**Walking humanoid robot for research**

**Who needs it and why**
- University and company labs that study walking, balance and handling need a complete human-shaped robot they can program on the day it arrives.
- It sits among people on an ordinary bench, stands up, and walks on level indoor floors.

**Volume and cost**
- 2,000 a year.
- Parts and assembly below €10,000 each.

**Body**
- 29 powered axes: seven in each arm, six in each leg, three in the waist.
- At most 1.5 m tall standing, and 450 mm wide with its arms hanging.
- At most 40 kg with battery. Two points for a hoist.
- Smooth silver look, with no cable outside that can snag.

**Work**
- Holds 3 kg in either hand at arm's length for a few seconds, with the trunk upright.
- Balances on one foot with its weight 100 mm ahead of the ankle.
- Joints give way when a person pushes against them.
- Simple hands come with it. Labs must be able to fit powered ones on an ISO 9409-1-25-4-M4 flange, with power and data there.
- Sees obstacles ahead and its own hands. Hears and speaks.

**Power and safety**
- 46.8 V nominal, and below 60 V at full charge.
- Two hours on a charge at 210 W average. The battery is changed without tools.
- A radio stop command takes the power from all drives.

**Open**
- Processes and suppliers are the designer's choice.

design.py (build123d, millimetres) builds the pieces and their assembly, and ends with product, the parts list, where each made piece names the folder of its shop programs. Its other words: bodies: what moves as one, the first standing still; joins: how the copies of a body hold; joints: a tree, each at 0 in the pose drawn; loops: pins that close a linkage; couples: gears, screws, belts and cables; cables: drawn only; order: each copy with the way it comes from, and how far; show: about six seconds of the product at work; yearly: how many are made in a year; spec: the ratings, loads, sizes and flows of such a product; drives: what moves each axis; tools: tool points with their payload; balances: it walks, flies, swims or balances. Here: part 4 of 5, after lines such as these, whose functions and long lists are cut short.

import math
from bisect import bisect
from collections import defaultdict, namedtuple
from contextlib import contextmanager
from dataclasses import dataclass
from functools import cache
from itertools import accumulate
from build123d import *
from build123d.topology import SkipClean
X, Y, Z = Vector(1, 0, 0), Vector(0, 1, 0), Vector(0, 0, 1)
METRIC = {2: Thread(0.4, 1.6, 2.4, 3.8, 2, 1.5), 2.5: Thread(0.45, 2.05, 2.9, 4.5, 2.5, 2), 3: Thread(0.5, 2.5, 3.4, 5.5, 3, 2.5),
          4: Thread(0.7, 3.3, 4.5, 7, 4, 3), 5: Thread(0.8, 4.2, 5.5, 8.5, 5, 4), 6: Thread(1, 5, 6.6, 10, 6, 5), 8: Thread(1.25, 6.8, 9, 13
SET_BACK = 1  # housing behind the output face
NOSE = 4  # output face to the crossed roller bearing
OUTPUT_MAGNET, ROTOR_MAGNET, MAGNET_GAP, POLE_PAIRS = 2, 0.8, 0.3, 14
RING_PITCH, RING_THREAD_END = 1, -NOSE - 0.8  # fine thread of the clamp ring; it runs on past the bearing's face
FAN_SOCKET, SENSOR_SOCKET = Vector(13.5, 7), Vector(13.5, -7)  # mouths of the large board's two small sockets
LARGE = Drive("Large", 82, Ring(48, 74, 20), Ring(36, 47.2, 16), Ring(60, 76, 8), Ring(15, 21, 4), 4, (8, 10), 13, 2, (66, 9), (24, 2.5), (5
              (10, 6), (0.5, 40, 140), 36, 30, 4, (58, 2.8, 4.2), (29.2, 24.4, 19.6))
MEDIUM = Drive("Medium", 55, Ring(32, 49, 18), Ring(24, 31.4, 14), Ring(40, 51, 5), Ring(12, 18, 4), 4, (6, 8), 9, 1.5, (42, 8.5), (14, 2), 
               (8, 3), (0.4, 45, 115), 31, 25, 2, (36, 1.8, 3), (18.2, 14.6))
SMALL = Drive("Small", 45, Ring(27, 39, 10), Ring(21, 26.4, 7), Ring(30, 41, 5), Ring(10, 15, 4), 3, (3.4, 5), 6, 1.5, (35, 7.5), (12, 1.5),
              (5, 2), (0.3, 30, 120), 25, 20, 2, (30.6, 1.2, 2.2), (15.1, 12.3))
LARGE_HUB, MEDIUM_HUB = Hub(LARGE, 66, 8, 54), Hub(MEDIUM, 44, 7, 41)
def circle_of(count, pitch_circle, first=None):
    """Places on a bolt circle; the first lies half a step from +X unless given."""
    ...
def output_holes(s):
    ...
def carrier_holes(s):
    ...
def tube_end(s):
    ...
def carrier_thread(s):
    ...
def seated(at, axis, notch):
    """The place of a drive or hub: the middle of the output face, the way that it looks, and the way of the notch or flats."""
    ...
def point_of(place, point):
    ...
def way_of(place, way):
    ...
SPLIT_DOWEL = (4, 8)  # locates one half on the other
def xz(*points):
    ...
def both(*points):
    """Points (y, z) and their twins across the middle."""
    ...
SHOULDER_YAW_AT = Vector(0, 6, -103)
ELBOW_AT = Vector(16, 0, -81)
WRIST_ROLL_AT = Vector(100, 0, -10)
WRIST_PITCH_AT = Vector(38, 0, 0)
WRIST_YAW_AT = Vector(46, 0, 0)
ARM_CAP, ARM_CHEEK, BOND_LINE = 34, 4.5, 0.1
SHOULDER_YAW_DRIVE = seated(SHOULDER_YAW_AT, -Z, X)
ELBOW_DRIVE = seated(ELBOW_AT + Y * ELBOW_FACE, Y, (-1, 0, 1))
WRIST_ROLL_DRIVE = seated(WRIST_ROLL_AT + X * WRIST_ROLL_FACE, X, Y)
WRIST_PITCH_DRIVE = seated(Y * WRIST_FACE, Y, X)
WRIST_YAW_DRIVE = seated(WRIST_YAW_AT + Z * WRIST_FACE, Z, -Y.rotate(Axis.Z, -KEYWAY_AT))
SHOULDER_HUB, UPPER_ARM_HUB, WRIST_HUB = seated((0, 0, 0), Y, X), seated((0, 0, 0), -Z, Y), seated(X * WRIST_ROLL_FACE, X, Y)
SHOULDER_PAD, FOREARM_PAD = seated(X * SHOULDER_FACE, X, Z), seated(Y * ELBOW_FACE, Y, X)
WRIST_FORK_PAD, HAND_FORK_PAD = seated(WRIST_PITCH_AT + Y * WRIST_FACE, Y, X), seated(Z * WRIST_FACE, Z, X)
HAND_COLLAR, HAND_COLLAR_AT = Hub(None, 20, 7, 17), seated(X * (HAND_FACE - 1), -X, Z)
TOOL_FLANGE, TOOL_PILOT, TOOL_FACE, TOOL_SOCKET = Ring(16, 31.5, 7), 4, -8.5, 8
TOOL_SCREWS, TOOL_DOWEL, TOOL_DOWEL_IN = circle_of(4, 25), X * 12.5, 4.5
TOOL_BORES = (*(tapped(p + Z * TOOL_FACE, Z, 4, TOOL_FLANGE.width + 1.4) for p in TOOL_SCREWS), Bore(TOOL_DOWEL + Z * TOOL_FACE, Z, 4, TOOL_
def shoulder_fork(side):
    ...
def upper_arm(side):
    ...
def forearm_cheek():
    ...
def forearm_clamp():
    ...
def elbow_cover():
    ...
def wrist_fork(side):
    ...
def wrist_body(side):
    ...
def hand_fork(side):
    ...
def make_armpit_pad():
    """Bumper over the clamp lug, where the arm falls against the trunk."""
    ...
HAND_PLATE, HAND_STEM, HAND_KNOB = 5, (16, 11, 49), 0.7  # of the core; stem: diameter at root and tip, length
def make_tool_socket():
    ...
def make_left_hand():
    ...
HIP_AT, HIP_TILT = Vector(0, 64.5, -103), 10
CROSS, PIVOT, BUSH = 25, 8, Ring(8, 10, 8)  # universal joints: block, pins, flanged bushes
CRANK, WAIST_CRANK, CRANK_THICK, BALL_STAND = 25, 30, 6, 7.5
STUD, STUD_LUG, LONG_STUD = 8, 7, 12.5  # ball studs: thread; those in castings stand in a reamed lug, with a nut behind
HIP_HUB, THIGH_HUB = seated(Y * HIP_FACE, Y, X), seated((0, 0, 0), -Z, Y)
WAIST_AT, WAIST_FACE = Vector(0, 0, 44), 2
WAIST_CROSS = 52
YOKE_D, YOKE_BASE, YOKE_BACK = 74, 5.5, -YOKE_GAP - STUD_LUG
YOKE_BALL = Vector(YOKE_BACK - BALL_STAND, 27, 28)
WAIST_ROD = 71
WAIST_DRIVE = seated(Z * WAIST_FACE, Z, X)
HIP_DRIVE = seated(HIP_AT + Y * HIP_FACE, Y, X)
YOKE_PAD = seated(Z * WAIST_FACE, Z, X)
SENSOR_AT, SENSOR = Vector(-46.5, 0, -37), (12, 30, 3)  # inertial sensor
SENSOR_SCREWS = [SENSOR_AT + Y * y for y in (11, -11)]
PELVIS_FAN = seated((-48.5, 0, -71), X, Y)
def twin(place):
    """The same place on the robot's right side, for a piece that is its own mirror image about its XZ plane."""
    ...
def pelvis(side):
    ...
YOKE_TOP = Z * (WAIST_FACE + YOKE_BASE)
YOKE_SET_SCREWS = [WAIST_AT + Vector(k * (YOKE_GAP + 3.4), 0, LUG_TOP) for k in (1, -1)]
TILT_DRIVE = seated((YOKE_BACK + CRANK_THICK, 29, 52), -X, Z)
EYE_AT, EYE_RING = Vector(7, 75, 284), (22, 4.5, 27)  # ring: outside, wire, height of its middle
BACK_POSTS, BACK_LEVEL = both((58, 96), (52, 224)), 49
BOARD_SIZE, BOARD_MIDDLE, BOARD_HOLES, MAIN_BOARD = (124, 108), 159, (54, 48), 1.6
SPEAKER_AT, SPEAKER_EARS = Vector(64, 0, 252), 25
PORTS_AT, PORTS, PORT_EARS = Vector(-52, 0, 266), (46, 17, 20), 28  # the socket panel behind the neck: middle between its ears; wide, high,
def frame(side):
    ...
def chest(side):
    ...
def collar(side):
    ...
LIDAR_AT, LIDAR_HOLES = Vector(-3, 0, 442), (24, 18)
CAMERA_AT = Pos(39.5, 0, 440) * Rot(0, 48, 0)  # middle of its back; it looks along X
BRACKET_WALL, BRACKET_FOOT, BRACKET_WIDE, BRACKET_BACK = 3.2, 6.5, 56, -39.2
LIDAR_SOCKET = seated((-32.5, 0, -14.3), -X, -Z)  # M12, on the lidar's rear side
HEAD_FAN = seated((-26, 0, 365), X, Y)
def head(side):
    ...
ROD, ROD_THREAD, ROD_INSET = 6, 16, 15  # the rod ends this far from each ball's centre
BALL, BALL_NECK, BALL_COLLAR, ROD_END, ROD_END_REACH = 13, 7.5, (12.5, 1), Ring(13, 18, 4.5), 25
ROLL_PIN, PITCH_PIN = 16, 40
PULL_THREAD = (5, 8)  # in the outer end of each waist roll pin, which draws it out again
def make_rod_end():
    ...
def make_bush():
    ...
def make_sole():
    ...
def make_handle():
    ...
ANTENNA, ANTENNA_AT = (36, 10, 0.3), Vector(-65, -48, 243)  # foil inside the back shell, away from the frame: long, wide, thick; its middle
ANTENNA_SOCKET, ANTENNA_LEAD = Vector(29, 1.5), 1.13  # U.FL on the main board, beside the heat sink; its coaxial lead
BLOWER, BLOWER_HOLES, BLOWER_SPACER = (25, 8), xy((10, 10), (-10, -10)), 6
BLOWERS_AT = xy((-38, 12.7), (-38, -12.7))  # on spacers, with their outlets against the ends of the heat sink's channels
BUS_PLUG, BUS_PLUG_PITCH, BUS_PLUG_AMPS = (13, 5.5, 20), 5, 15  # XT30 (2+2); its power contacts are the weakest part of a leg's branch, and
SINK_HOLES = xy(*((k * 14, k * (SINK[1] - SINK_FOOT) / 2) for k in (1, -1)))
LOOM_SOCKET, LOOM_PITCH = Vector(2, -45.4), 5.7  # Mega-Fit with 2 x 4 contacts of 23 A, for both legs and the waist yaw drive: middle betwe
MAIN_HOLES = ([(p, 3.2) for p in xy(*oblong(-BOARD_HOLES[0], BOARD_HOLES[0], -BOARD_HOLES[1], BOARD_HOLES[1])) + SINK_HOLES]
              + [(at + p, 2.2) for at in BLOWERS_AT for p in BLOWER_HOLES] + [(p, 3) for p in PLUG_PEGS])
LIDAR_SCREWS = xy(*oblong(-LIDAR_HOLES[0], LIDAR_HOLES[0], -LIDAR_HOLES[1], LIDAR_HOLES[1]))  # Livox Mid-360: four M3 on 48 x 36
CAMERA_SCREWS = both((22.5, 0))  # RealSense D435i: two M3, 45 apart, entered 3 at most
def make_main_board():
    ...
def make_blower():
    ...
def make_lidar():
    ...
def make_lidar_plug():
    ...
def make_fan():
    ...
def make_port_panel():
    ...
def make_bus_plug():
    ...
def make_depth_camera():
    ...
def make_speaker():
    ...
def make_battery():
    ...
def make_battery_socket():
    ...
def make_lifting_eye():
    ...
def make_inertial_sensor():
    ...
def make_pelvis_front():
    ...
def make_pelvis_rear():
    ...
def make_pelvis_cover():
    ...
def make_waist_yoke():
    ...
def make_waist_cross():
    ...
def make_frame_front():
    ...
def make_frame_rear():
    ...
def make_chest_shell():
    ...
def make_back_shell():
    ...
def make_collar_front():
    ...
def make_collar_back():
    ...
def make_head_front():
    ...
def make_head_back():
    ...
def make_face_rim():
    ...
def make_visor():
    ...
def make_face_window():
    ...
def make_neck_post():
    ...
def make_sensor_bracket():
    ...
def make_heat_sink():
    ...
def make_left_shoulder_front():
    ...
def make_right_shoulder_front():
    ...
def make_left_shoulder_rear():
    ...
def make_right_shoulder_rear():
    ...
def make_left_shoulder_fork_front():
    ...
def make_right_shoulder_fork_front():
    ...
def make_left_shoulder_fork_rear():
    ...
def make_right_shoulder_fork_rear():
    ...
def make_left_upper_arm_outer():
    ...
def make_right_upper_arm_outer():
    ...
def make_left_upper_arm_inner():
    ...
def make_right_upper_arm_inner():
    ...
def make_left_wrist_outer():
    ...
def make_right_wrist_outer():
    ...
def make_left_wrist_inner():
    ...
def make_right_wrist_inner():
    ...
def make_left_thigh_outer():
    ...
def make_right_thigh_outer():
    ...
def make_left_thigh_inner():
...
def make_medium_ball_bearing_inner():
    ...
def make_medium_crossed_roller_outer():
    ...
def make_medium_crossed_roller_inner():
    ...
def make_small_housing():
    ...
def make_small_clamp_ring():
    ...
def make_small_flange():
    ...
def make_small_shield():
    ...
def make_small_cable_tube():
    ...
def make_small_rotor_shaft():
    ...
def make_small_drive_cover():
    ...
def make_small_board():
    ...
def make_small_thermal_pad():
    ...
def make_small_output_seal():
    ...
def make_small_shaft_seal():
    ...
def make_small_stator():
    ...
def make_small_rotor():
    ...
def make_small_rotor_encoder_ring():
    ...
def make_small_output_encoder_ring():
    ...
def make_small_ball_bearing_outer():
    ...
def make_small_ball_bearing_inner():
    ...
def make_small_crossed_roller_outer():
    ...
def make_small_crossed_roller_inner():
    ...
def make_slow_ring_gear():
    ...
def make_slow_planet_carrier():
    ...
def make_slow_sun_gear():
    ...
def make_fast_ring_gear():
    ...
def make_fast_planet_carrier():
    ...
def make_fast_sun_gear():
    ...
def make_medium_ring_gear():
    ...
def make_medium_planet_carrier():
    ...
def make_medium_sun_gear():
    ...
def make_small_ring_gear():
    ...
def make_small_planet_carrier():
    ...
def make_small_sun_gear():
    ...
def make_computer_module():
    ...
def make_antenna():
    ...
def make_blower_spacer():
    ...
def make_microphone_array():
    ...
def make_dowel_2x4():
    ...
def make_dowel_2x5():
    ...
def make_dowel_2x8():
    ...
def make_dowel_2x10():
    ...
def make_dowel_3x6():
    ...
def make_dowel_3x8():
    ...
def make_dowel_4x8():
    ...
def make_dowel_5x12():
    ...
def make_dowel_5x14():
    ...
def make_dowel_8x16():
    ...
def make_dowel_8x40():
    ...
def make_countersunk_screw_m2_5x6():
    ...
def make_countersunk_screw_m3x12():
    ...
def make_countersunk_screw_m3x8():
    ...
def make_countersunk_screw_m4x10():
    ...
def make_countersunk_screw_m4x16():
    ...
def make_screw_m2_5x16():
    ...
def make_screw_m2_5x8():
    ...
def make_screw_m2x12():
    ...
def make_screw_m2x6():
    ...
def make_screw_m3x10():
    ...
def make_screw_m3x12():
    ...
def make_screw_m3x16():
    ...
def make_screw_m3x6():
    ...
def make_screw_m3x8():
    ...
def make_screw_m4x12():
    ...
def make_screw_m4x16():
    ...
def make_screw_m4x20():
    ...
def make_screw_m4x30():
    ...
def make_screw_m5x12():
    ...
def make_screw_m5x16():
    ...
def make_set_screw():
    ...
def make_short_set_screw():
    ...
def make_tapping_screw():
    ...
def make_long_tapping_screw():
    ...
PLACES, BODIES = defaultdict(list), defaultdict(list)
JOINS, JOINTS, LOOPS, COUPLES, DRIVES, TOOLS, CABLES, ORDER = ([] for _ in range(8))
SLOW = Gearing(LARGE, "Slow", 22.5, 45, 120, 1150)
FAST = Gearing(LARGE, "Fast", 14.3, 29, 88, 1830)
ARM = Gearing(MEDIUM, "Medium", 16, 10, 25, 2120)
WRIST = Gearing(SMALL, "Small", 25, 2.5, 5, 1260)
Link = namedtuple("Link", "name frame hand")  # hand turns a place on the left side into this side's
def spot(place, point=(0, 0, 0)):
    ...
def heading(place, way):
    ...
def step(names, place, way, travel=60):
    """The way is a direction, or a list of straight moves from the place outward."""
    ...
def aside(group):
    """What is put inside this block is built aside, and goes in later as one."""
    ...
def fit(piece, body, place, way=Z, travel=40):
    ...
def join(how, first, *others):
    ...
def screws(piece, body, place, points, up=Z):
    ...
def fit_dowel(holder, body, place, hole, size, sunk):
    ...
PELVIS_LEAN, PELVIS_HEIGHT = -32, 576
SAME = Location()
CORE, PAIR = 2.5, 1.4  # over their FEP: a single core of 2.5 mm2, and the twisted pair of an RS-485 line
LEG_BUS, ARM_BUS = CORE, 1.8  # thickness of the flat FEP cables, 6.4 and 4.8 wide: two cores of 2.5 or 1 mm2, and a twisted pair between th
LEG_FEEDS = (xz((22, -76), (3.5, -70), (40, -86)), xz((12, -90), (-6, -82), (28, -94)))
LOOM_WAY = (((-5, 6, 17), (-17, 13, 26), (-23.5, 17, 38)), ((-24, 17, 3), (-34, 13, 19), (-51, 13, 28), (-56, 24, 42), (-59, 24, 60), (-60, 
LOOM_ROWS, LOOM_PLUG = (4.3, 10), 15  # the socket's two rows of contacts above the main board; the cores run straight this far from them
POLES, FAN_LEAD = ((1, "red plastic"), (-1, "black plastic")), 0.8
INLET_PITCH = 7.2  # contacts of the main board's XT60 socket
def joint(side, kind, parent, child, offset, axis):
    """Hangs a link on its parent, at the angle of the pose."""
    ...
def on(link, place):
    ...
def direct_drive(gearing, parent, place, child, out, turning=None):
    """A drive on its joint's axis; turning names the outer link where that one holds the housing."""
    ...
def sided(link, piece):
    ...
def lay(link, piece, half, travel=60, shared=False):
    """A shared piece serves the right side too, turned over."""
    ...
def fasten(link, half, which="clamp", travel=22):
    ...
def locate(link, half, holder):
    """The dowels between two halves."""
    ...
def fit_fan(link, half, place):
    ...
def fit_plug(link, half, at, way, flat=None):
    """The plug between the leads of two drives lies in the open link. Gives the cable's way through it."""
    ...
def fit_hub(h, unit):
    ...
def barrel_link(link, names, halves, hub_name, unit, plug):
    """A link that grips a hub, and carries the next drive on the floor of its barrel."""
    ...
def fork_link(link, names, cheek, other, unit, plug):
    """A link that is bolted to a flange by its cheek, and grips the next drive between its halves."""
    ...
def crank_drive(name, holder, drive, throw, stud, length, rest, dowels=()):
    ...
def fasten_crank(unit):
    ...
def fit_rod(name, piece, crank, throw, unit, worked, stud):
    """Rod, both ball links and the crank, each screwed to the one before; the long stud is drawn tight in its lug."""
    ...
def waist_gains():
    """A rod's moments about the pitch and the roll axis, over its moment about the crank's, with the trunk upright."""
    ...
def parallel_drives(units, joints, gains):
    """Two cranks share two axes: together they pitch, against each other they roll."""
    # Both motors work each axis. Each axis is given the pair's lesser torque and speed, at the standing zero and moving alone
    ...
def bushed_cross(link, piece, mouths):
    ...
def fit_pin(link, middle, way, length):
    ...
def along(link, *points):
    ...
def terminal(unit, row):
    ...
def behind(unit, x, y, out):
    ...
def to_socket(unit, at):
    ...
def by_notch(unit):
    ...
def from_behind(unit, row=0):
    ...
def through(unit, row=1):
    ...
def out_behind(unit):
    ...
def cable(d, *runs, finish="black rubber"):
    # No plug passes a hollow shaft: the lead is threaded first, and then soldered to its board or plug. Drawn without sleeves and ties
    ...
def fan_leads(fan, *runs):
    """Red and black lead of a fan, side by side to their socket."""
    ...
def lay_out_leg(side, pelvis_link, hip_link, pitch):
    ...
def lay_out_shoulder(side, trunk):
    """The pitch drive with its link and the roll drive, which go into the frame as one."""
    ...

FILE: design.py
def lay_out_arm(side, fork, roll):
    upper = joint(side, "shoulder yaw", fork, "upper arm", Pos(SHOULDER_YAW_AT), Z)
    fore = joint(side, "elbow", upper, "forearm", Pos(ELBOW_AT), Y)
    cuff = joint(side, "wrist roll", fore, "wrist roll link", Pos(WRIST_ROLL_AT), X)
    wrist = joint(side, "wrist pitch", cuff, "wrist pitch link", Pos(WRIST_PITCH_AT), Y)
    palm = joint(side, "wrist yaw", wrist, "hand", Pos(WRIST_YAW_AT), Z)
    yaw = direct_drive(ARM, fork, SHOULDER_YAW_DRIVE, upper, UPPER_ARM_HUB)
    elbow = direct_drive(ARM, upper, ELBOW_DRIVE, fore, FOREARM_PAD)
    twist = direct_drive(ARM, fore, WRIST_ROLL_DRIVE, cuff, WRIST_HUB)
    nod = direct_drive(WRIST, wrist, WRIST_PITCH_DRIVE, cuff, WRIST_FORK_PAD, turning=wrist)
    wave = direct_drive(WRIST, wrist, WRIST_YAW_DRIVE, palm, HAND_FORK_PAD)
    tool_at = on(palm, HAND_COLLAR_AT)
    with aside(f"{side} tool flange") as tool_group:
        tool = fit("Tool flange", palm.name, tool_at)
        join("glue", fit("Tool socket", palm.name, tool_at, -Z, 20), tool)
        fit_dowel(tool, palm.name, tool_at, TOOL_BORES[-1], SPLIT_DOWEL, TOOL_DOWEL_IN)
    with aside(f"{side} arm") as limb:
        step(yaw.name, SAME, Z)
        upper_plug = barrel_link(upper, ("upper arm inner", "upper arm outer"), upper_arm, fit_hub(MEDIUM_HUB, yaw), elbow, ((-7, -9, -33), (-1, -3, -10)))
        join("glue", fit("Elbow pad", upper.name, upper.frame, X + Z, 30), sided(upper, "upper arm outer-1"))
        cheek, fore_plug = fork_link(fore, ("forearm", "forearm clamp"), forearm_cheek(), forearm_clamp(), twist, ((35.5, -14, -10), Z))
        join("glue", fit("Elbow cap", fore.name, on(fore, FOREARM_PAD) * Pos(0, 0, ARM_CHEEK)), cheek)
        lay(fore, "elbow cover", elbow_cover())
        fasten(fore, elbow_cover())
        wrist_hub = fit_hub(MEDIUM_HUB, twist)
        with aside(f"{side} wrist") as pair:
            floor = lay(wrist, "wrist inner", wrist_body(-1))
            step(nod.name, nod.place, Z)
            fasten(wrist, wrist_body(-1), "mount")
            step(wave.name, nod.place, Z)
            join("clamp", wave.housing, floor, lay(wrist, "wrist outer", wrist_body(1)))
            fasten(wrist, wrist_body(1))
        outer = lay(cuff, "wrist fork outer", wrist_fork(1), shared=True)
        step(pair, nod.place, -Z)
        fasten(cuff, wrist_fork(1), "flange")
        join("clamp", wrist_hub, outer, lay(cuff, "wrist fork inner", wrist_fork(-1), shared=True))
        fasten(cuff, wrist_fork(-1))
        top = fit("Hand fork top", palm.name, palm.frame)
        fasten(palm, hand_fork(1), "flange")
        step(tool_group, palm.frame, -Z, 50)
        join("clamp", tool, top, fit("Hand fork bottom", palm.name, palm.frame, -Z))
        fasten(palm, hand_fork(-1))
        core = fit("Hand core", palm.name, tool_at, -Z, 10)
        screws("Screw M4x12", palm.name, tool_at, [p + Z * (TOOL_FACE - HAND_PLATE) for p in TOOL_SCREWS], -Z)
        join("snap", fit(sided(palm, "hand"), palm.name, palm.frame, X, 80), core)
        front = lay(fork, "shoulder fork front", shoulder_fork(1))
    step(limb, fork.frame, X)
    fasten(fork, shoulder_fork(1), "flange")
    fork_plug = fit_plug(fork, shoulder_fork(-1), (-10, 6, -47), Y)
    join("clamp", yaw.housing, front, lay(fork, "shoulder fork rear", shoulder_fork(-1)))
    fasten(fork, shoulder_fork(-1))
    join("glue", fit("Shoulder cap", fork.name, on(fork, SHOULDER_PAD) * Pos(0, 0, ARM_CHEEK)), front)
    join("glue", fit("Armpit pad", fork.name, fork.frame * Rot(0, 0, 180 * (side == "right")), X), front)
    cable(ARM_BUS, out_behind(roll), along(fork, (-33, 2, -12), (-30, 5, -34)), fork_plug, from_behind(yaw))
    cable(ARM_BUS, through(yaw), upper_plug, behind(elbow, MEDIUM.d / 2 + 2, 0, -4.5), by_notch(elbow)[1:])
    cable(ARM_BUS, out_behind(elbow), along(fore, (12, -32, -3), (28, -29, -8)), fore_plug, from_behind(twist))
    cable(ARM_BUS, through(twist), along(cuff, (4, -8, 0), (8, -21, 0), (24, -23.5, 0), (36, -22, 0)), behind(nod, 7, 0, 1), terminal(nod, 1))
    cable(ARM_BUS, by_notch(nod)[::-1], by_notch(wave))
    cable(ARM_BUS, out_behind(wave), along(palm, (8, 0, -23.6), (22, 0, -23.6), (29, 0, -17), (29, 0, -6), point_of(HAND_COLLAR_AT, Z * (HAND_COLLAR.thick - 1))))
    TOOLS.append({"on": sided(palm, "hand-1"), "at": spot(palm.frame, X * 85), "payload_kg": 3})


def lay_out_head(trunk, post):
    body, frame_at = trunk.name, trunk.frame
    join("clamp", post, lay(trunk, "Collar front", collar(1)), lay(trunk, "Collar back", collar(-1)))
    fasten(trunk, collar(-1))
    with aside("sensors") as sensors:
        bracket = fit("Sensor bracket", body, frame_at)
        fit("Lidar", body, frame_at * Pos(LIDAR_AT), Y, 70)
        screws("Screw M3x8", body, frame_at, [LIDAR_AT + p + Z * BRACKET_WALL for p in LIDAR_SCREWS])
        fit("Lidar plug", body, frame_at * Pos(LIDAR_AT) * LIDAR_SOCKET, travel=15)
        fit("Depth camera", body, frame_at * CAMERA_AT, X)
        screws("Screw M3x6", body, frame_at * CAMERA_AT, [p - X * BRACKET_WALL for p in CAMERA_SCREWS], -X)
        join("glue", fit("Microphone array", body, frame_at * Pos(LIDAR_AT + Z * BRACKET_WALL)), bracket)
    with aside("face") as face:
        front = fit("Head front", body, frame_at)
        rim, *glass = (fit(piece, body, frame_at, X, 60) for piece in ("Face rim", "Face window", "Visor"))
        join("glue", rim, front, *glass)
    with aside("back of the head") as group:
        back = lay(trunk, "Head back", head(-1))
        fan = fit_fan(trunk, head(-1), HEAD_FAN)
    step(group, frame_at, -X)
    step(sensors, frame_at, X, 70)
    fasten(trunk, head(-1), "bracket")
    step(face, frame_at, X, 90)
    join("clamp", post, back, front)
    fasten(trunk, head(-1))
    for k, end in ((1, [(-6, 18, 368), (-24, 22, 386), (-46, 9, 389), *(LIDAR_AT + point_of(LIDAR_SOCKET, (x, 0, 21)) for x in (30, 26))]), (-1, [(10, -14, 372), (30, -36, 405), (40, -38, 421)])):
        cable(4, along(trunk, (-56, 8 * k, 204), (-54, 5 * k, 228), (-36, 4 * k, 243), (-4, 4 * k, 262), (0, 4 * k, 280), (0, 4 * k, 345), *end))
    cable(3, along(trunk, (-56, -13, 204), (-54, -10, 228), (-36, -9, 241), (2, 0, 258), (6, 0, 280), (6, 0, 345), (2, -16, 372), (6, -36, 402), (-3, -37, 438), (-3, -32, 446), (-3, -25, 446)))
    fan_leads(fan, along(trunk, (-8, 0, 345), (-7, 0, 280), (-12, 0, 258), (-36, 8, 244), (-54, 14, 230), (-54, 38, 208)))


def lay_out_electronics(trunk):
    body, place = trunk.name, trunk.frame * seated((-BACK_LEVEL, 0, BOARD_MIDDLE), -X, -Y)
    top = place * Pos(0, 0, MAIN_BOARD)
    with aside("computer") as group:
        join("solder", fit("Main board", body, place), fit("Computer module", body, top))
        fit("Heat sink", body, top)
        screws("Screw M3x6", body, place, SINK_HOLES, -Z)
        for at in BLOWERS_AT:
            screws("Blower spacer", body, top, [at + p for p in BLOWER_HOLES])
            fit("Blower", body, top * Pos(at + Z * BLOWER_SPACER))
            screws("Screw M2x12", body, place, [at + p for p in BLOWER_HOLES], -Z)
            for pole, finish in POLES:
                cable(1, [[body, spot(top, at + Vector(-BLOWER[0] / 2 - x, 0.6 * pole, z))] for x, z in ((0, 11), (4.5, 10), (6, 5))], finish=finish)
    step(group, place, Z)
    screws("Screw M3x8", body, top, [p for p, _ in MAIN_HOLES[:4]])
    for pole, finish in POLES:
        way = ((-9, -79, 145), (-25, -79, 145), (-34, -72, 146), (-36.5, -67, 148), (-38, -50, 166), (-38.5, -30, 200), (-36, -14, 228), (-50, -18, 231))
        contact = [Vector(-56, -41.6, z) - Y * pole * INLET_PITCH / 2 for z in (220, 203)]
        cable(3.5, along(trunk, *(Vector(p) + Z * 2 * pole for p in way), *contact), finish=finish)  # the pack's leads, AWG 10 in PTFE
    cable(5, along(trunk, (-55, -44, 165), (-66, -40, 185), (-66, -26, 215), (-56, -12, 240), PORTS_AT + Vector(7, -10, -PORTS[1] / 2)))
    cable(ANTENNA_LEAD, [[body, spot(top, ANTENNA_SOCKET + Z * 2)]], along(trunk, (-54, -29, 168), (-60, -30.5, 188), (-62, -32, 208), (-63, -40, 228), ANTENNA_AT))
    cable(3, along(trunk, (-54, 0, 204), (-52, 0, 228), (-36, 0, 234), (20, 0, 244), (SPEAKER_AT.X - 10, 0, SPEAKER_AT.Z)))


def lay_out_loom(waist, hips, root, yoke, trunk):
    """The waist yaw drive and each leg have two cores of their own from the main board. In the waist's tube the six lie round the twisted pair.
    The drive's cores and the pair pass on the left of the cross, the legs' on its right, each lot in a close braided sleeve. Only the pair goes on from the drive's board to the legs' plugs."""

    def rise(in_tube, side, beside, column, row):
        tube = [[body, spot(waist.place, in_tube + Z * z), heading(waist.place, Z)] for body, z in ((waist.fixed, tube_end(LARGE)), (waist.moving, LARGE.spigot[1]))]
        low, high = ([Vector(x, side * y, z) + beside for x, y, z in points] for points in LOOM_WAY)
        contact = Vector(-BACK_LEVEL - MAIN_BOARD - LOOM_ROWS[row], column * LOOM_PITCH - LOOM_SOCKET.X, BOARD_MIDDLE + LOOM_SOCKET.Y)
        return [*tube, *along(yoke, *low), *along(trunk, *high, contact - Z * LOOM_PLUG, contact)]

    def own_lead(d, in_tube, beside, column, row):
        pad = X * LARGE.terminals[2] + beside
        arm = (pad - in_tube) / 2
        half_turn = [in_tube + arm * (1 + p.X) + Z * (tube_end(LARGE) - arm.length * p.Y) for p in circle_of(8, 2, 45)[:3]]
        cable(d, [[waist.fixed, spot(waist.place, p)] for p in (pad + Z * LARGE.board_top, *half_turn)], rise(in_tube, 1, beside, column, row))

    ring, half_plug = circle_of(6, 2 * CORE), X * BUS_PLUG[2] / 2
    own_lead(PAIR, Vector(), Vector(), 1, 0)
    for pole, (own, *legs) in ((1, (1, 5, 2)), (-1, (0, 4, 3))):  # places in the ring: waist yaw, left leg, right leg
        own_lead(CORE, ring[own], Y * pole * (CORE + PAIR) / 2, 1 + pole / 2, 1)
        for row, (k, (plug, bend, _)) in enumerate(zip(legs, LEG_FEEDS)):
            contact, layer = plug - half_plug + Z * pole * BUS_PLUG_PITCH / 2, 1 - 2 * row
            cable(CORE, along(root, contact, bend + (X + Z) * pole * CORE / 2), rise(ring[k], -1, Vector(layer, pole, layer) * CORE / 2, pole / 2 - 1, row))
    for row, (unit, (plug, _, bend)) in enumerate(zip(hips, LEG_FEEDS)):
        contact, beside = plug - half_plug - Z * BUS_PLUG_PITCH, Y * (1 - 2 * row) * (BUS_PLUG[1] + PAIR) / 2
        cable(PAIR, from_behind(waist, row)[::-1], behind(waist, 19, 0.7 * beside.Y, 8), along(root, *(contact + beside + p for p in xz((-0.5, 10), (-3, 4.5))), contact))
        cable(LEG_BUS, along(root, plug + half_plug, bend), from_behind(unit))


def lay_out():
    root = Link("pelvis", Pos(0, 0, PELVIS_HEIGHT) * Rot(0, 0, -90) * Rot(0, PELVIS_LEAN, 0), Location)
    BODIES[root.name] = []
    sides = ("left", "right")
    yoke = joint("", "waist yaw", root, "waist yoke", SAME, Z)
    cross = joint("", "waist roll", yoke, "waist cross", Pos(WAIST_AT), X)
    trunk = joint("", "waist pitch", cross, "torso", SAME, Y)
    hips = [joint(side, "hip pitch", root, "hip pitch link", Pos(HIP_AT) * Rot(0, -HIP_TILT, 0), Y) for side in sides]
    waist = direct_drive(FAST, root, WAIST_DRIVE, yoke, YOKE_PAD)
    hip_units = [direct_drive(FAST, root, HIP_DRIVE, link, HIP_HUB) for link in hips]
    shoulders = [lay_out_shoulder(side, trunk) for side in sides]

    rear = lay(root, "Pelvis rear", pelvis(-1))
    fit("Inertial sensor", root.name, root.frame * seated(SENSOR_AT, X, Z))
    screws("Screw M3x8", root.name, root.frame, [p + X * SENSOR[2] for p in SENSOR_SCREWS], X)
    fan = fit_fan(root, pelvis(-1), PELVIS_FAN)
    for unit in (waist, *hip_units):
        step(unit.name, root.frame, X)
    for plug, _, _ in LEG_FEEDS[::-1]:
        fit_plug(root, pelvis(1), plug, X, Z)
    front = lay(root, "Pelvis front", pelvis(1))
    for unit in (waist, *hip_units):
        join("clamp", unit.housing, rear, front)
    fasten(root, pelvis(-1))
    join("glue", fit("Pelvis cover", root.name, root.frame, X), front)
    join("glue", fit("Handle", root.name, root.frame, X), front)

    fork = fit("Waist yoke", yoke.name, yoke.frame)
    screws("Screw M5x16", yoke.name, yoke.frame, [p + YOKE_TOP for p in output_holes(LARGE)])
    step(bushed_cross(cross, "Waist cross", [(way * k * size / 2, way * k) for size, way in ((CROSS, Y), (WAIST_CROSS, X)) for k in (1, -1)]), yoke.frame, Z)
    for k in (1, -1):
        join("press", fit_pin(yoke, WAIST_AT + X * k * (-YOKE_BACK - ROLL_PIN / 2), X * k, ROLL_PIN), fork)
    screws("Set screw", yoke.name, yoke.frame, YOKE_SET_SCREWS)
    studs = [yoke.frame * hand(seated(YOKE_BALL, -X, Y)) for hand in (Location, twin)]
    tilts = [crank_drive(f"{side} waist", trunk, trunk.frame * hand(TILT_DRIVE), WAIST_CRANK, stud, WAIST_ROD, way_of(trunk.frame, Y * k))
             for side, hand, stud, k in zip(sides, (Location, twin), studs, (1, -1))]
    parallel_drives(tilts, ["waist pitch", "waist roll"], waist_gains())
    with aside("trunk") as group:
        front = lay(trunk, "Frame front", frame(1))
        locate(trunk, frame(1), front)
        for unit, _, _ in shoulders:
            step(unit.name, trunk.frame, -X)
        post, inlet = (fit(piece, trunk.name, trunk.frame, -X) for piece in ("Neck post", "Battery socket"))
        rear = lay(trunk, "Frame rear", frame(-1))
        fasten(trunk, frame(-1), travel=60)
        for side, unit in zip(sides, tilts):
            step(unit.name, unit.place, Z)  # through the bore, which centres it
            fasten(trunk, frame(1), side)
        with aside("chest") as shell:
            lay(trunk, "Chest shell", chest(1))
            fit("Speaker", trunk.name, trunk.frame * Pos(SPEAKER_AT), -X, 80)
            screws("Tapping screw", trunk.name, trunk.frame, [p + SPEAKER_AT - X * 4 for p in both((SPEAKER_EARS, 0))], -X)
        step(shell, trunk.frame, X, 70)
        fasten(trunk, frame(1), "chest", 120)
    for side, unit, stud in zip(sides, tilts, studs):
        fit_rod(f"{side} waist", "Waist rod", "Waist crank", WAIST_CRANK, unit, yoke, stud)
    step(group, trunk.frame, [X * (MEDIUM.spigot[1] + 1), Z * 120])
    for name in (fit_pin(trunk, Vector(), Y, PITCH_PIN), post, inlet, *(unit.housing for unit, _, _ in shoulders)):
        join("clamp", name, front, rear)
    for which in ("ears", "pin"):
        fasten(trunk, frame(-1), which, 30)
    for unit in tilts:
        fasten_crank(unit)
    lay_out_electronics(trunk)
    with aside("back") as shell:
        join("glue", lay(trunk, "Back shell", chest(-1)), fit("Antenna", trunk.name, trunk.frame, X, 70))
        fit("Port panel", trunk.name, trunk.frame * Pos(PORTS_AT), X, 70)
        screws("Tapping screw", trunk.name, trunk.frame, [p + PORTS_AT + X * 2 for p in both((PORT_EARS, 0))], X)
    step(shell, trunk.frame, -X, 80)
    fasten(trunk, chest(-1))
    for hand in (Location, twin):
        fit("Lifting eye", trunk.name, trunk.frame * hand(Pos(EYE_AT)))
    lay_out_head(trunk, post)
    join("snap", fit("Battery", trunk.name, trunk.frame, Y, 190), front, rear)
    lay_out_loom(waist, hip_units, root, yoke, trunk)
    for unit, k in zip(tilts, (1, -1)):
        cable(ARM_BUS, through(unit), along(trunk, (-50, 27 * k, 62), (-56, 24 * k, 114)))
    fan_leads(fan, along(root, (-12, 2.5, -77), (10, 3.7, -66)), to_socket(waist, FAN_SOCKET))
    cable(2.5, along(root, SENSOR_AT + Vector(1.5, -SENSOR[1] / 2, 0), (-38, -33, -39), (-32, -38, -52), (-31, -34, -64), (-27, -14, -65), (-21, -2, -65), (-2, -3.3, -67), (8, -3.3, -68)), to_socket(waist, SENSOR_SOCKET))

    for side, link, unit in zip(sides, hips, hip_units):
        lay_out_leg(side, root, link, unit)
    for side, (_, fork, roll) in zip(sides[::-1], shoulders[::-1]):
        lay_out_arm(side, fork, roll)


# ---------------------------------------------------------------- materials and catalogue names
def bought(name, grams, finish="steel", material="bearing steel 100Cr6", **more):
    return {"bought": name, "grams": grams, "finish": finish, "material": material, **more}


def thread(d, start, end, male=False, pitch=None):
    return {"male": male, "d": d, "pitch": pitch or METRIC[d].pitch, "from": list(start), "to": list(end)}


def made(name, material, finish, **more):
    return {name: {"folder": name.lower().replace(" ", "_"), "material": material, "finish": finish, **more}}


def drive_pieces(s, motor, motor_grams, ball, ball_grams, roller, roller_grams):
    ring = dict(d=s.roller.d + RING_PITCH, start=(0, 0, -SET_BACK), pitch=RING_PITCH)
    return {
        **made(f"{s.name} housing", "aluminium 6061-T6", "black anodised", threads=[thread(**ring, end=(0, 0, RING_THREAD_END))]),
        **made(f"{s.name} clamp ring", "aluminium 6061-T6", "black anodised", threads=[thread(**ring, end=(0, 0, -NOSE), male=True)]),
        **made(f"{s.name} flange", "aluminium 7075-T6", "aluminium"),
        **made(f"{s.name} shield", "aluminium 6061-T6", "aluminium"),
        **made(f"{s.name} cable tube", "PC", "black plastic"),
        **made(f"{s.name} rotor shaft", "alloy steel 42CrMo4", "steel"),
        **made(f"{s.name} drive cover", "PC-ABS V0", "black plastic"),
        **made(f"{s.name} board", "FR4", "green plastic"),
        **made(f"{s.name} thermal pad", "silicone", "grey rubber"),
        f"{s.name} output seal": bought("lip seal {} x {} x {}".format(*s.seal), round(s.seal.d / 60, 1), "black rubber", "rubber NBR"),
        f"{s.name} shaft seal": bought(f"face seal {s.tube[1]} x {s.tube[1] + 3}, PTFE-coated", 0.1, "black rubber", "rubber FKM"),
        f"{s.name} stator": bought(motor, motor_grams[0], "copper", "copper"),
        f"{s.name} rotor": bought(motor, motor_grams[1], material="steel C45"),
        **{f"{s.name} ball bearing {side}": bought(ball, ball_grams / 2) for side in ("outer", "inner")},
        **{f"{s.name} crossed roller {side}": bought(roller, roller_grams / 2) for side in ("outer", "inner")},
        f"{s.name} rotor encoder ring": bought(f"bonded ring magnet {s.ball.bore} x {s.track} x {ROTOR_MAGNET}, {POLE_PAIRS} pole pairs", round(s.track ** 2 / 350, 1), material="NdFeB"),
        f"{s.name} output encoder ring": bought(f"ring magnet {s.tube[1]} x {s.tube[1] + 3} x {OUTPUT_MAGNET}, diametral", round(0.07 * s.tube[1] + 0.1, 1), material="NdFeB"),
    }


def reducer_pieces(g, grams):
    name = f"two-stage planetary reducer set {g.drive.roller.d} mm, {g.ratio}:1, hollow"
    pieces = {f"{g.name} {kind}": bought(name, share, material="case-hardening steel 16MnCr5") for kind, share in zip(("ring gear", "planet carrier", "sun gear"), grams)}
    mouths = [p + Z * g.drive.roller_end for p in carrier_holes(g.drive)]
    pieces[f"{g.name} planet carrier"]["threads"] = [thread(g.drive.carrier_screw[0], p, p - Z * carrier_thread(g.drive)) for p in mouths]
    return pieces


# Bearings have catalogue sizes. Motors, reducers, seals and ring magnets are made to order by their suppliers, and listed as bought
DRIVE_PIECES = {
    **drive_pieces(LARGE, "frameless motor 7420, 48 V 500 W, 22 A rated, with thermistor", (340, 88), "ball bearing 6702-2RS, 15 x 21 x 4", 4, "crossed roller bearing RA6008UU, 60 x 76 x 8", 90),
    **drive_pieces(MEDIUM, "frameless motor 4918, 48 V 200 W, 9 A rated, with thermistor", (150, 38), "ball bearing 6701-2RS, 12 x 18 x 4", 3, "crossed roller bearing CRBT405, 40 x 51 x 5", 26),
    **drive_pieces(SMALL, "frameless motor 3910, 48 V 50 W, 1.4 A rated, with thermistor", (45, 11), "ball bearing 6700-2RS, 10 x 15 x 4", 2, "crossed roller bearing CRBT305, 30 x 41 x 5", 20),
    **reducer_pieces(SLOW, (66, 250, 6)), **reducer_pieces(FAST, (66, 245, 6)), **reducer_pieces(ARM, (29, 74, 3)), **reducer_pieces(WRIST, (15, 30, 1)),
}


def copies(piece, shape):
    return [place * shape for place in PLACES[piece]]


if __name__ == "__main__":
    lay_out()
    assembly = Compound(children=[
        *copies("Pelvis front", make_pelvis_front()),  # Pelvis front
        *copies("Pelvis rear", make_pelvis_rear()),  # Pelvis rear
        *copies("Pelvis cover", make_pelvis_cover()),  # Pelvis cover
        *copies("Handle", make_handle()),  # Handle
        *copies("Waist yoke", make_waist_yoke()),  # Waist yoke
        *copies("Waist cross", make_waist_cross()),  # Waist cross
        *copies("Frame front", make_frame_front()),  # Frame front
        *copies("Frame rear", make_frame_rear()),  # Frame rear
        *copies("Chest shell", make_chest_shell()),  # Chest shell
        *copies("Back shell", make_back_shell()),  # Back shell
        *copies("Collar front", make_collar_front()),  # Collar front
        *copies("Collar back", make_collar_back()),  # Collar back
        *copies("Head front", make_head_front()),  # Head front
        *copies("Head back", make_head_back()),  # Head back
        *copies("Face rim", make_face_rim()),  # Face rim
        *copies("Visor", make_visor()),  # Visor
        *copies("Face window", make_face_window()),  # Face window
        *copies("Neck post", make_neck_post()),  # Neck post
        *copies("Sensor bracket", make_sensor_bracket()),  # Sensor bracket
        *copies("Heat sink", make_heat_sink()),  # Heat sink
        *copies("Main board", make_main_board()),  # Main board
        *copies("Left shoulder front", make_left_shoulder_front()),  # Left shoulder front
        *copies("Right shoulder front", make_right_shoulder_front()),  # Right shoulder front
        *copies("Left shoulder rear", make_left_shoulder_rear()),  # Left shoulder rear
        *copies("Right shoulder rear", make_right_shoulder_rear()),  # Right shoulder rear
        *copies("Left shoulder fork front", make_left_shoulder_fork_front()),  # Left shoulder fork front
        *copies("Right shoulder fork front", make_right_shoulder_fork_front()),  # Right shoulder fork front
        *copies("Left shoulder fork rear", make_left_shoulder_fork_rear()),  # Left shoulder fork rear
        *copies("Right shoulder fork rear", make_right_shoulder_fork_rear()),  # Right shoulder fork rear
        *copies("Left upper arm outer", make_left_upper_arm_outer()),  # Left upper arm outer
        *copies("Right upper arm outer", make_right_upper_arm_outer()),  # Right upper arm outer
        *copies("Left upper arm inner", make_left_upper_arm_inner()),  # Left upper arm inner
        *copies("Right upper arm inner", make_right_upper_arm_inner()),  # Right upper arm inner
        *copies("Left wrist outer", make_left_wrist_outer()),  # Left wrist outer
        *copies("Right wrist outer", make_right_wrist_outer()),  # Right wrist outer
        *copies("Left wrist inner", make_left_wrist_inner()),  # Left wrist inner
        *copies("Right wrist inner", make_right_wrist_inner()),  # Right wrist inner
        *copies("Left thigh outer", make_left_thigh_outer()),  # Left thigh outer
        *copies("Right thigh outer", make_right_thigh_outer()),  # Right thigh outer
        *copies("Left thigh inner", make_left_thigh_inner()),  # Left thigh inner
        *copies("Right thigh inner", make_right_thigh_inner()),  # Right thigh inner
        *copies("Left shank outer", make_left_shank_outer()),  # Left shank outer
        *copies("Right shank outer", make_right_shank_outer()),  # Right shank outer
        *copies("Left shank inner", make_left_shank_inner()),  # Left shank inner
        *copies("Right shank inner", make_right_shank_inner()),  # Right shank inner
        *copies("Left forearm", make_left_forearm()),  # Left forearm
        *copies("Right forearm", make_right_forearm()),  # Right forearm
        *copies("Left forearm clamp", make_left_forearm_clamp()),  # Left forearm clamp
        *copies("Right forearm clamp", make_right_forearm_clamp()),  # Right forearm clamp
        *copies("Left hip front", make_left_hip_front()),  # Left hip front
        *copies("Right hip front", make_right_hip_front()),  # Right hip front
        *copies("Left hip rear", make_left_hip_rear()),  # Left hip rear
        *copies("Right hip rear", make_right_hip_rear()),  # Right hip rear
        *copies("Left hip shield", make_left_hip_shield()),  # Left hip shield
        *copies("Right hip shield", make_right_hip_shield()),  # Right hip shield
        *copies("Left hip clamp", make_left_hip_clamp()),  # Left hip clamp
        *copies("Right hip clamp", make_right_hip_clamp()),  # Right hip clamp
        *copies("Wrist fork outer", make_wrist_fork_outer()),  # Wrist fork outer
        *copies("Wrist fork inner", make_wrist_fork_inner()),  # Wrist fork inner
        *copies("Hand fork top", make_hand_fork_top()),  # Hand fork top
        *copies("Hand fork bottom", make_hand_fork_bottom()),  # Hand fork bottom
        *copies("Left elbow cover", make_left_elbow_cover()),  # Left elbow cover
        *copies("Right elbow cover", make_right_elbow_cover()),  # Right elbow cover
        *copies("Left thigh cover", make_left_thigh_cover()),  # Left thigh cover
        *copies("Right thigh cover", make_right_thigh_cover()),  # Right thigh cover
        *copies("Hip cap", make_hip_cap()),  # Hip cap
        *copies("Elbow pad", make_elbow_pad()),  # Elbow pad
        *copies("Shoulder cap", make_shoulder_cap()),  # Shoulder cap
        *copies("Elbow cap", make_elbow_cap()),  # Elbow cap
        *copies("Knee cap", make_knee_cap()),  # Knee cap
        *copies("Armpit pad", make_armpit_pad()),  # Armpit pad
        *copies("Left hand", make_left_hand()),  # Left hand
        *copies("Right hand", make_right_hand()),  # Right hand
        *copies("Tool flange", make_tool_flange()),  # Tool flange
        *copies("Hand core", make_hand_core()),  # Hand core
        *copies("Crank", make_crank()),  # Crank
        *copies("Waist crank", make_waist_crank()),  # Waist crank
        *copies("Long ankle rod", make_long_ankle_rod()),  # Long ankle rod
        *copies("Short ankle rod", make_short_ankle_rod()),  # Short ankle rod
        *copies("Waist rod", make_waist_rod()),  # Waist rod
        *copies("Ankle cross", make_ankle_cross()),  # Ankle cross
        *copies("Foot plate", make_foot_plate()),  # Foot plate
        *copies("Foot cover", make_foot_cover()),  # Foot cover
        *copies("Sole", make_sole()),  # Sole
        *copies("Large hub", make_large_hub()),  # Large hub
        *copies("Medium hub", make_medium_hub()),  # Medium hub
        *copies("Large housing", make_large_housing()),  # Large housing
        *copies("Large clamp ring", make_large_clamp_ring()),  # Large clamp ring
        *copies("Large flange", make_large_flange()),  # Large flange
        *copies("Large shield", make_large_shield()),  # Large shield
        *copies("Large cable tube", make_large_cable_tube()),  # Large cable tube
        *copies("Large rotor shaft", make_large_rotor_shaft()),  # Large rotor shaft
        *copies("Large drive cover", make_large_drive_cover()),  # Large drive cover
        *copies("Large board", make_large_board()),  # Large board
        *copies("Large thermal pad", make_large_thermal_pad()),  # Large thermal pad
        *copies("Large output seal", make_large_output_seal()),  # Large output seal
        *copies("Large shaft seal", make_large_shaft_seal()),  # Large shaft seal
        *copies("Large stator", make_large_stator()),  # Large stator
        *copies("Large rotor", make_large_rotor()),  # Large rotor
        *copies("Large rotor encoder ring", make_large_rotor_encoder_ring()),  # Large rotor encoder ring
        *copies("Large output encoder ring", make_large_output_encoder_ring()),  # Large output encoder ring
        *copies("Large ball bearing outer", make_large_ball_bearing_outer()),  # Large ball bearing outer
        *copies("Large ball bearing inner", make_large_ball_bearing_inner()),  # Large ball bearing inner
        *copies("Large crossed roller outer", make_large_crossed_roller_outer()),  # Large crossed roller outer
        *copies("Large crossed roller inner", make_large_crossed_roller_inner()),  # Large crossed roller inner
        *copies("Medium housing", make_medium_housing()),  # Medium housing
        *copies("Medium clamp ring", make_medium_clamp_ring()),  # Medium clamp ring
        *copies("Medium flange", make_medium_flange()),  # Medium flange

        *copies("Medium shield", make_medium_shield()),  # Medium shield
        *copies("Medium cable tube", make_medium_cable_tube()),  # Medium cable tube
        *copies("Medium rotor shaft", make_medium_rotor_shaft()),  # Medium rotor shaft
        *copies("Medium drive cover", make_medium_drive_cover()),  # Medium drive cover
        *copies("Medium board", make_medium_board()),  # Medium board
        *copies("Medium thermal pad", make_medium_thermal_pad()),  # Medium thermal pad
        *copies("Medium output seal", make_medium_output_seal()),  # Medium output seal
        *copies("Medium shaft seal", make_medium_shaft_seal()),  # Medium shaft seal
        *copies("Medium stator", make_medium_stator()),  # Medium stator
        *copies("Medium rotor", make_medium_rotor()),  # Medium rotor
        *copies("Medium rotor encoder ring", make_medium_rotor_encoder_ring()),  # Medium rotor encoder ring
        *copies("Medium output encoder ring", make_medium_output_encoder_ring()),  # Medium output encoder ring
        *copies("Medium ball bearing outer", make_medium_ball_bearing_outer()),  # Medium ball bearing outer
        *copies("Medium ball bearing inner", make_medium_ball_bearing_inner()),  # Medium ball bearing inner
        *copies("Medium crossed roller outer", make_medium_crossed_roller_outer()),  # Medium crossed roller outer
        *copies("Medium crossed roller inner", make_medium_crossed_roller_inner()),  # Medium crossed roller inner
        *copies("Small housing", make_small_housing()),  # Small housing
        *copies("Small clamp ring", make_small_clamp_ring()),  # Small clamp ring
        *copies("Small flange", make_small_flange()),  # Small flange
        *copies("Small shield", make_small_shield()),  # Small shield
        *copies("Small cable tube", make_small_cable_tube()),  # Small cable tube
        *copies("Small rotor shaft", make_small_rotor_shaft()),  # Small rotor shaft
        *copies("Small drive cover", make_small_drive_cover()),  # Small drive cover
        *copies("Small board", make_small_board()),  # Small board
        *copies("Small thermal pad", make_small_thermal_pad()),  # Small thermal pad
        *copies("Small output seal", make_small_output_seal()),  # Small output seal
        *copies("Small shaft seal", make_small_shaft_seal()),  # Small shaft seal
        *copies("Small stator", make_small_stator()),  # Small stator
        *copies("Small rotor", make_small_rotor()),  # Small rotor
        *copies("Small rotor encoder ring", make_small_rotor_encoder_ring()),  # Small rotor encoder ring
        *copies("Small output encoder ring", make_small_output_encoder_ring()),  # Small output encoder ring
        *copies("Small ball bearing outer", make_small_ball_bearing_outer()),  # Small ball bearing outer
        *copies("Small ball bearing inner", make_small_ball_bearing_inner()),  # Small ball bearing inner
        *copies("Small crossed roller outer", make_small_crossed_roller_outer()),  # Small crossed roller outer
        *copies("Small crossed roller inner", make_small_crossed_roller_inner()),  # Small crossed roller inner
        *copies("Slow ring gear", make_slow_ring_gear()),  # Slow ring gear
        *copies("Slow planet carrier", make_slow_planet_carrier()),  # Slow planet carrier
        *copies("Slow sun gear", make_slow_sun_gear()),  # Slow sun gear
        *copies("Fast ring gear", make_fast_ring_gear()),  # Fast ring gear
        *copies("Fast planet carrier", make_fast_planet_carrier()),  # Fast planet carrier
        *copies("Fast sun gear", make_fast_sun_gear()),  # Fast sun gear
        *copies("Medium ring gear", make_medium_ring_gear()),  # Medium ring gear
        *copies("Medium planet carrier", make_medium_planet_carrier()),  # Medium planet carrier
        *copies("Medium sun gear", make_medium_sun_gear()),  # Medium sun gear
        *copies("Small ring gear", make_small_ring_gear()),  # Small ring gear
        *copies("Small planet carrier", make_small_planet_carrier()),  # Small planet carrier
        *copies("Small sun gear", make_small_sun_gear()),  # Small sun gear
        *copies("Rod end", make_rod_end()),  # Rod end
        *copies("Ball stud", make_ball_stud()),  # Ball stud
        *copies("Long ball stud", make_long_ball_stud()),  # Long ball stud
        *copies("Bush", make_bush()),  # Bush
        *copies("Lifting eye", make_lifting_eye()),  # Lifting eye
        *copies("Battery", make_battery()),  # Battery
        *copies("Battery socket", make_battery_socket()),  # Battery socket
        *copies("Computer module", make_computer_module()),  # Computer module
        *copies("Antenna", make_antenna()),  # Antenna
        *copies("Blower", make_blower()),  # Blower
        *copies("Blower spacer", make_blower_spacer()),  # Blower spacer
        *copies("Fan", make_fan()),  # Fan
        *copies("Port panel", make_port_panel()),  # Port panel
        *copies("Bus plug", make_bus_plug()),  # Bus plug
        *copies("Tool socket", make_tool_socket()),  # Tool socket
        *copies("Lidar", make_lidar()),  # Lidar
        *copies("Lidar plug", make_lidar_plug()),  # Lidar plug
        *copies("Depth camera", make_depth_camera()),  # Depth camera
        *copies("Microphone array", make_microphone_array()),  # Microphone array
        *copies("Speaker", make_speaker()),  # Speaker
        *copies("Inertial sensor", make_inertial_sensor()),  # Inertial sensor
        *copies("Dowel 2x4", make_dowel_2x4()),  # Dowel 2x4
        *copies("Dowel 2x5", make_dowel_2x5()),  # Dowel 2x5
        *copies("Dowel 2x8", make_dowel_2x8()),  # Dowel 2x8
        *copies("Dowel 2x10", make_dowel_2x10()),  # Dowel 2x10
        *copies("Dowel 3x6", make_dowel_3x6()),  # Dowel 3x6
        *copies("Dowel 3x8", make_dowel_3x8()),  # Dowel 3x8
        *copies("Dowel 4x8", make_dowel_4x8()),  # Dowel 4x8
        *copies("Dowel 5x12", make_dowel_5x12()),  # Dowel 5x12
        *copies("Dowel 5x14", make_dowel_5x14()),  # Dowel 5x14
        *copies("Dowel 8x16", make_dowel_8x16()),  # Dowel 8x16
        *copies("Dowel 8x40", make_dowel_8x40()),  # Dowel 8x40
        *copies("Countersunk screw M2.5x6", make_countersunk_screw_m2_5x6()),  # Countersunk screw M2.5x6
        *copies("Countersunk screw M3x12", make_countersunk_screw_m3x12()),  # Countersunk screw M3x12
        *copies("Countersunk screw M3x8", make_countersunk_screw_m3x8()),  # Countersunk screw M3x8
        *copies("Countersunk screw M4x10", make_countersunk_screw_m4x10()),  # Countersunk screw M4x10
        *copies("Countersunk screw M4x16", make_countersunk_screw_m4x16()),  # Countersunk screw M4x16
        *copies("Screw M2.5x16", make_screw_m2_5x16()),  # Screw M2.5x16
        *copies("Screw M2.5x8", make_screw_m2_5x8()),  # Screw M2.5x8
        *copies("Screw M2x12", make_screw_m2x12()),  # Screw M2x12
        *copies("Screw M2x6", make_screw_m2x6()),  # Screw M2x6
        *copies("Screw M3x10", make_screw_m3x10()),  # Screw M3x10
        *copies("Screw M3x12", make_screw_m3x12()),  # Screw M3x12
        *copies("Screw M3x16", make_screw_m3x16()),  # Screw M3x16
        *copies("Screw M3x6", make_screw_m3x6()),  # Screw M3x6
        *copies("Screw M3x8", make_screw_m3x8()),  # Screw M3x8
        *copies("Screw M4x12", make_screw_m4x12()),  # Screw M4x12
        *copies("Screw M4x16", make_screw_m4x16()),  # Screw M4x16
        *copies("Screw M4x20", make_screw_m4x20()),  # Screw M4x20
        *copies("Screw M4x30", make_screw_m4x30()),  # Screw M4x30
        *copies("Screw M5x12", make_screw_m5x12()),  # Screw M5x12
        *copies("Screw M5x16", make_screw_m5x16()),  # Screw M5x16
        *copies("Tapping screw", make_tapping_screw()),  # Tapping screw
        *copies("Long tapping screw", make_long_tapping_screw()),  # Long tapping screw
        *copies("Set screw", make_set_screw()),  # Set screw
        *copies("Short set screw", make_short_set_screw()),  # Short set screw
        *copies("Lock nut", make_lock_nut()),  # Lock nut
        *copies("Stud nut", make_stud_nut()),  # Stud nut
    ])

SILVER, GRAPHITE, BLACK = "#b9bbbe paint", "#2a2b2d paint", "#111213 plastic"
BALL_LINK = "ball link, M6 rod end with 13 mm ball on a hardened M8 stud, 30 degrees of tilt"  # made to order: catalogue studs stand higher

product = {
    "name": "Unitree G1 humanoid robot, 29 axes",
    "yearly": 2000,
    "pieces": {
        **DRIVE_PIECES,
        **made("Pelvis front", "aluminium A380", SILVER),
        **made("Pelvis rear", "aluminium A380", SILVER),
        **made("Pelvis cover", "PC-ABS", SILVER),
        **made("Handle", "alloy steel 42CrMo4", "black paint"),
        **made("Waist yoke", "aluminium A380", SILVER),
        **made("Waist cross", "aluminium 7075-T6", "black anodised"),
        **made("Frame front", "aluminium A380", GRAPHITE),
        **made("Frame rear", "aluminium A380", GRAPHITE),
        **made("Chest shell", "PC-ABS", SILVER),
        **made("Back shell", "PC-ABS", SILVER),
        **made("Collar front", "PC-ABS", SILVER),
        **made("Collar back", "PC-ABS", SILVER),
        **made("Head front", "PC-ABS", SILVER),  # both head shells are moulded in black, and painted on the outside only
        **made("Head back", "PC-ABS", SILVER),
        **made("Face rim", "PC", "#3a3d40 plastic"),
        **made("Visor", "PC", "#0b1c2c plastic"),
        **made("Face window", "PC", "#050506 plastic"),
        **made("Neck post", "aluminium 6061-T6", "black anodised"),
        **made("Sensor bracket", "aluminium 6063-T6", "black anodised"),
        **made("Heat sink", "aluminium 6063-T6", "aluminium"),
        **made("Main board", "FR4", "black plastic"),
        **made("Left shoulder front", "aluminium A380", SILVER),
        **made("Right shoulder front", "aluminium A380", SILVER),
        **made("Left shoulder rear", "aluminium A380", SILVER),
        **made("Right shoulder rear", "aluminium A380", SILVER),
        **made("Left shoulder fork front", "aluminium A380", SILVER),
        **made("Right shoulder fork front", "aluminium A380", SILVER),
        **made("Left shoulder fork rear", "aluminium A380", SILVER),
        **made("Right shoulder fork rear", "aluminium A380", SILVER),
        **made("Left upper arm outer", "aluminium A380", SILVER),
        **made("Right upper arm outer", "aluminium A380", SILVER),
        **made("Left upper arm inner", "aluminium A380", SILVER),
        **made("Right upper arm inner", "aluminium A380", SILVER),
        **made("Left wrist outer", "aluminium A380", SILVER),
        **made("Right wrist outer", "aluminium A380", SILVER),
        **made("Left wrist inner", "aluminium A380", SILVER),
        **made("Right wrist inner", "aluminium A380", SILVER),
        **made("Left thigh outer", "aluminium A380", SILVER),
        **made("Right thigh outer", "aluminium A380", SILVER),
        **made("Left thigh inner", "aluminium A380", SILVER),
        **made("Right thigh inner", "aluminium A380", SILVER),
        **made("Left shank outer", "aluminium A380", SILVER),
        **made("Right shank outer", "aluminium A380", SILVER),
        **made("Left shank inner", "aluminium A380", SILVER),
        **made("Right shank inner", "aluminium A380", SILVER),
        **made("Left forearm", "aluminium A380", SILVER),
        **made("Right forearm", "aluminium A380", SILVER),
        **made("Left forearm clamp", "aluminium A380", SILVER),
        **made("Right forearm clamp", "aluminium A380", SILVER),
        **made("Left hip front", "aluminium A380", SILVER),
        **made("Right hip front", "aluminium A380", SILVER),
        **made("Left hip rear", "aluminium A380", SILVER),
        **made("Right hip rear", "aluminium A380", SILVER),
        **made("Left hip shield", "aluminium A380", SILVER),
        **made("Right hip shield", "aluminium A380", SILVER),
        **made("Left hip clamp", "aluminium A380", SILVER),
        **made("Right hip clamp", "aluminium A380", SILVER),
        **made("Wrist fork outer", "aluminium A380", SILVER),
        **made("Wrist fork inner", "aluminium A380", SILVER),
        **made("Hand fork top", "aluminium A380", SILVER),
        **made("Hand fork bottom", "aluminium A380", SILVER),
        **made("Left elbow cover", "PC-ABS", SILVER),
        **made("Right elbow cover", "PC-ABS", SILVER),
        **made("Left thigh cover", "PC-ABS", SILVER),
        **made("Right thigh cover", "PC-ABS", SILVER),
        **made("Hip cap", "PC-ABS", SILVER),
        **made("Elbow pad", "rubber EPDM", "black rubber"),
        **made("Shoulder cap", "PC-ABS", SILVER),
        **made("Elbow cap", "PC-ABS", SILVER),
        **made("Knee cap", "PC-ABS", SILVER),
        **made("Armpit pad", "rubber EPDM", "black rubber"),
        **made("Left hand", "rubber EPDM", "black rubber"),
        **made("Right hand", "rubber EPDM", "black rubber"),
        **made("Tool flange", "aluminium 7075-T6", "aluminium"),
        **made("Hand core", "aluminium 6061-T6", "aluminium"),
        **made("Crank", "structural steel S355", "blackened steel"),
        **made("Waist crank", "structural steel S355", "blackened steel"),
        **made("Long ankle rod", "stainless steel 304", "stainless steel"),
        **made("Short ankle rod", "stainless steel 304", "stainless steel"),
        **made("Waist rod", "stainless steel 304", "stainless steel"),
        **made("Ankle cross", "aluminium 7075-T6", "black anodised"),
        **made("Foot plate", "aluminium A380", SILVER),
        **made("Foot cover", "PC-ABS", SILVER),
        **made("Sole", "rubber", "black rubber"),
        **made("Large hub", "aluminium 7075-T6", "aluminium"),
        **made("Medium hub", "aluminium 7075-T6", "aluminium"),
        "Rod end": bought(BALL_LINK, 10, threads=[thread(ROD, (ROD_END_REACH, 0, 0), (ROD_INSET - 1, 0, 0))]),
        "Ball stud": bought(BALL_LINK, 11, threads=[thread(STUD, (0, 0, -BALL_STAND), (0, 0, -BALL_STAND - CRANK_THICK), male=True)]),
        "Long ball stud": bought(BALL_LINK, 14, threads=[thread(STUD, (0, 0, 1 - BALL_STAND - STUD_LUG), (0, 0, -BALL_STAND - LONG_STUD), male=True)]),
        "Bush": bought("flanged plain bush 8 x 10 x 8, bronze with PTFE", 2.5, "bronze", "phosphor bronze"),
        "Lifting eye": bought("eye bolt M6 with long collar, stainless", 14, "chrome", "stainless steel 304", threads=[thread(6, (0, 0, 0), (0, 0, -8), male=True)]),
        "Battery": bought("lithium battery pack 13S 46.8 V 9 Ah, with protection board, fuse, thermistor, power switch and latches", 2500, "#85878a plastic", "PC-ABS V0"),
        "Battery socket": bought("blind-mating battery socket 60 V 60 A", 18, BLACK, "PBT-GF30 V0"),
        "Computer module": bought("8-core computer module with WiFi 6 and Bluetooth 5.2, 5 V 10 W", 18, BLACK, "PBT-GF30"),
        "Antenna": bought("self-adhesive foil antenna 2.4 and 5 GHz, 50 ohm, with coaxial lead and U.FL plug", 1, BLACK, "polyimide"),
        "Blower": bought("blower fan 25 x 25 x 8, 5 V 0.6 W", 6, BLACK, "PBT-GF30", threads=[thread(2, p, p + Z * BLOWER[1]) for p in BLOWER_HOLES]),
        "Blower spacer": bought(f"spacer sleeve 2.2 x 4 x {BLOWER_SPACER}", 0.4, "brass", "brass C360"),
        "Fan": bought("axial fan 30 x 30 x 7, 12 V 0.8 W", 7, BLACK, "PBT-GF30"),
        "Port panel": bought("panel-mount sockets RJ45, USB-C and XT30, with lead", 25, BLACK, "PBT-GF30 V0"),
        "Bus plug": bought(f"keyed in-line plug and socket XT30 (2+2), two power contacts of {BUS_PLUG_AMPS} A and two signal contacts, mated", 3, BLACK, "PA6 V0"),
        "Tool socket": bought("panel socket 8 mm, four poles, 60 V 4 A", 2, BLACK, "PA6 V0"),
        "Lidar": bought("Livox Mid-360 lidar, 12 V 6.5 W", 265, BLACK, "aluminium A380",
                        threads=[*(thread(3, p, p - Z * 6.5) for p in LIDAR_SCREWS), thread(12, point_of(LIDAR_SOCKET, Z), point_of(LIDAR_SOCKET, Z * 8), male=True, pitch=1)]),
        "Lidar plug": bought("angled M12 plug, 12 poles, on its lead", 15, BLACK, "TPU", threads=[thread(12, Z, Z * 8, pitch=1)]),
        "Depth camera": bought("RealSense D435i depth camera, USB 5 V 3.5 W", 72, "aluminium", "aluminium A380", threads=[thread(3, p, p + X * 4.5) for p in CAMERA_SCREWS]),
        "Microphone array": bought("four-microphone array, USB 5 V, on adhesive foam", 5, BLACK, "PC-ABS"),
        "Speaker": bought("speaker 40 x 24, 4 ohm 5 W", 22, BLACK, "ABS"),
        "Inertial sensor": bought("six-axis inertial sensor module, RS-485", 5, BLACK, "PC-ABS"),
        "Dowel 2x4": {"bought": "ISO2338 2x4"},
        "Dowel 2x5": {"bought": "ISO2338 2x5"},
        "Dowel 2x8": {"bought": "ISO2338 2x8"},
        "Dowel 2x10": {"bought": "ISO2338 2x10"},
        "Dowel 3x6": {"bought": "ISO2338 3x6"},
        "Dowel 3x8": {"bought": "ISO2338 3x8"},
        "Dowel 4x8": {"bought": "ISO2338 4x8"},
        "Dowel 5x12": {"bought": "ISO2338 5x12"},
        "Dowel 5x14": {"bought": "ISO2338 5x14"},
        "Dowel 8x16": bought("pull dowel ISO 8735 8 x 16, hardened, with M5 thread", 5, threads=[thread(PULL_THREAD[0], Z * ROLL_PIN, Z * (ROLL_PIN - PULL_THREAD[1]))]),
        "Dowel 8x40": {"bought": "ISO2338 8x40"},
        "Countersunk screw M2.5x6": {"bought": "ISO10642 M2.5x6"},
        "Countersunk screw M3x12": {"bought": "ISO10642 M3x12"},
        "Countersunk screw M3x8": {"bought": "ISO10642 M3x8"},
        "Countersunk screw M4x10": {"bought": "ISO10642 M4x10"},
        "Countersunk screw M4x16": {"bought": "ISO10642 M4x16"},
        "Screw M2.5x16": {"bought": "ISO4762 M2.5x16"},
        "Screw M2.5x8": {"bought": "ISO4762 M2.5x8"},
        "Screw M2x12": {"bought": "ISO4762 M2x12"},
        "Screw M2x6": {"bought": "ISO4762 M2x6"},
        "Screw M3x10": {"bought": "ISO4762 M3x10"},
        "Screw M3x12": {"bought": "ISO4762 M3x12"},
        "Screw M3x16": {"bought": "ISO4762 M3x16"},
        "Screw M3x6": {"bought": "ISO4762 M3x6"},
        "Screw M3x8": {"bought": "ISO4762 M3x8"},
        "Screw M4x12": {"bought": "ISO4762 M4x12"},
        "Screw M4x16": {"bought": "ISO4762 M4x16"},
        "Screw M4x20": {"bought": "ISO4762 M4x20"},
        "Screw M4x30": {"bought": "ISO4762 M4x30"},
        "Screw M5x12": {"bought": "ISO4762 M5x12"},
        "Screw M5x16": {"bought": "ISO4762 M5x16"},
        "Tapping screw": {"bought": "TAPPING 2.9x9.5"},
        "Long tapping screw": {"bought": "TAPPING 2.9x13"},
        "Set screw": {"bought": "ISO4026 M3x5"},
        "Short set screw": {"bought": "ISO4026 M3x3"},
        "Lock nut": {"bought": "ISO4035 M6"},
        "Stud nut": {"bought": "ISO4035 M8"},
    },
    "bodies": BODIES,
    "joins": JOINS,
    "joints": JOINTS,
    "loops": LOOPS,
    "couples": COUPLES,
    "drives": DRIVES,
    "tools": TOOLS,
    "balances": True,
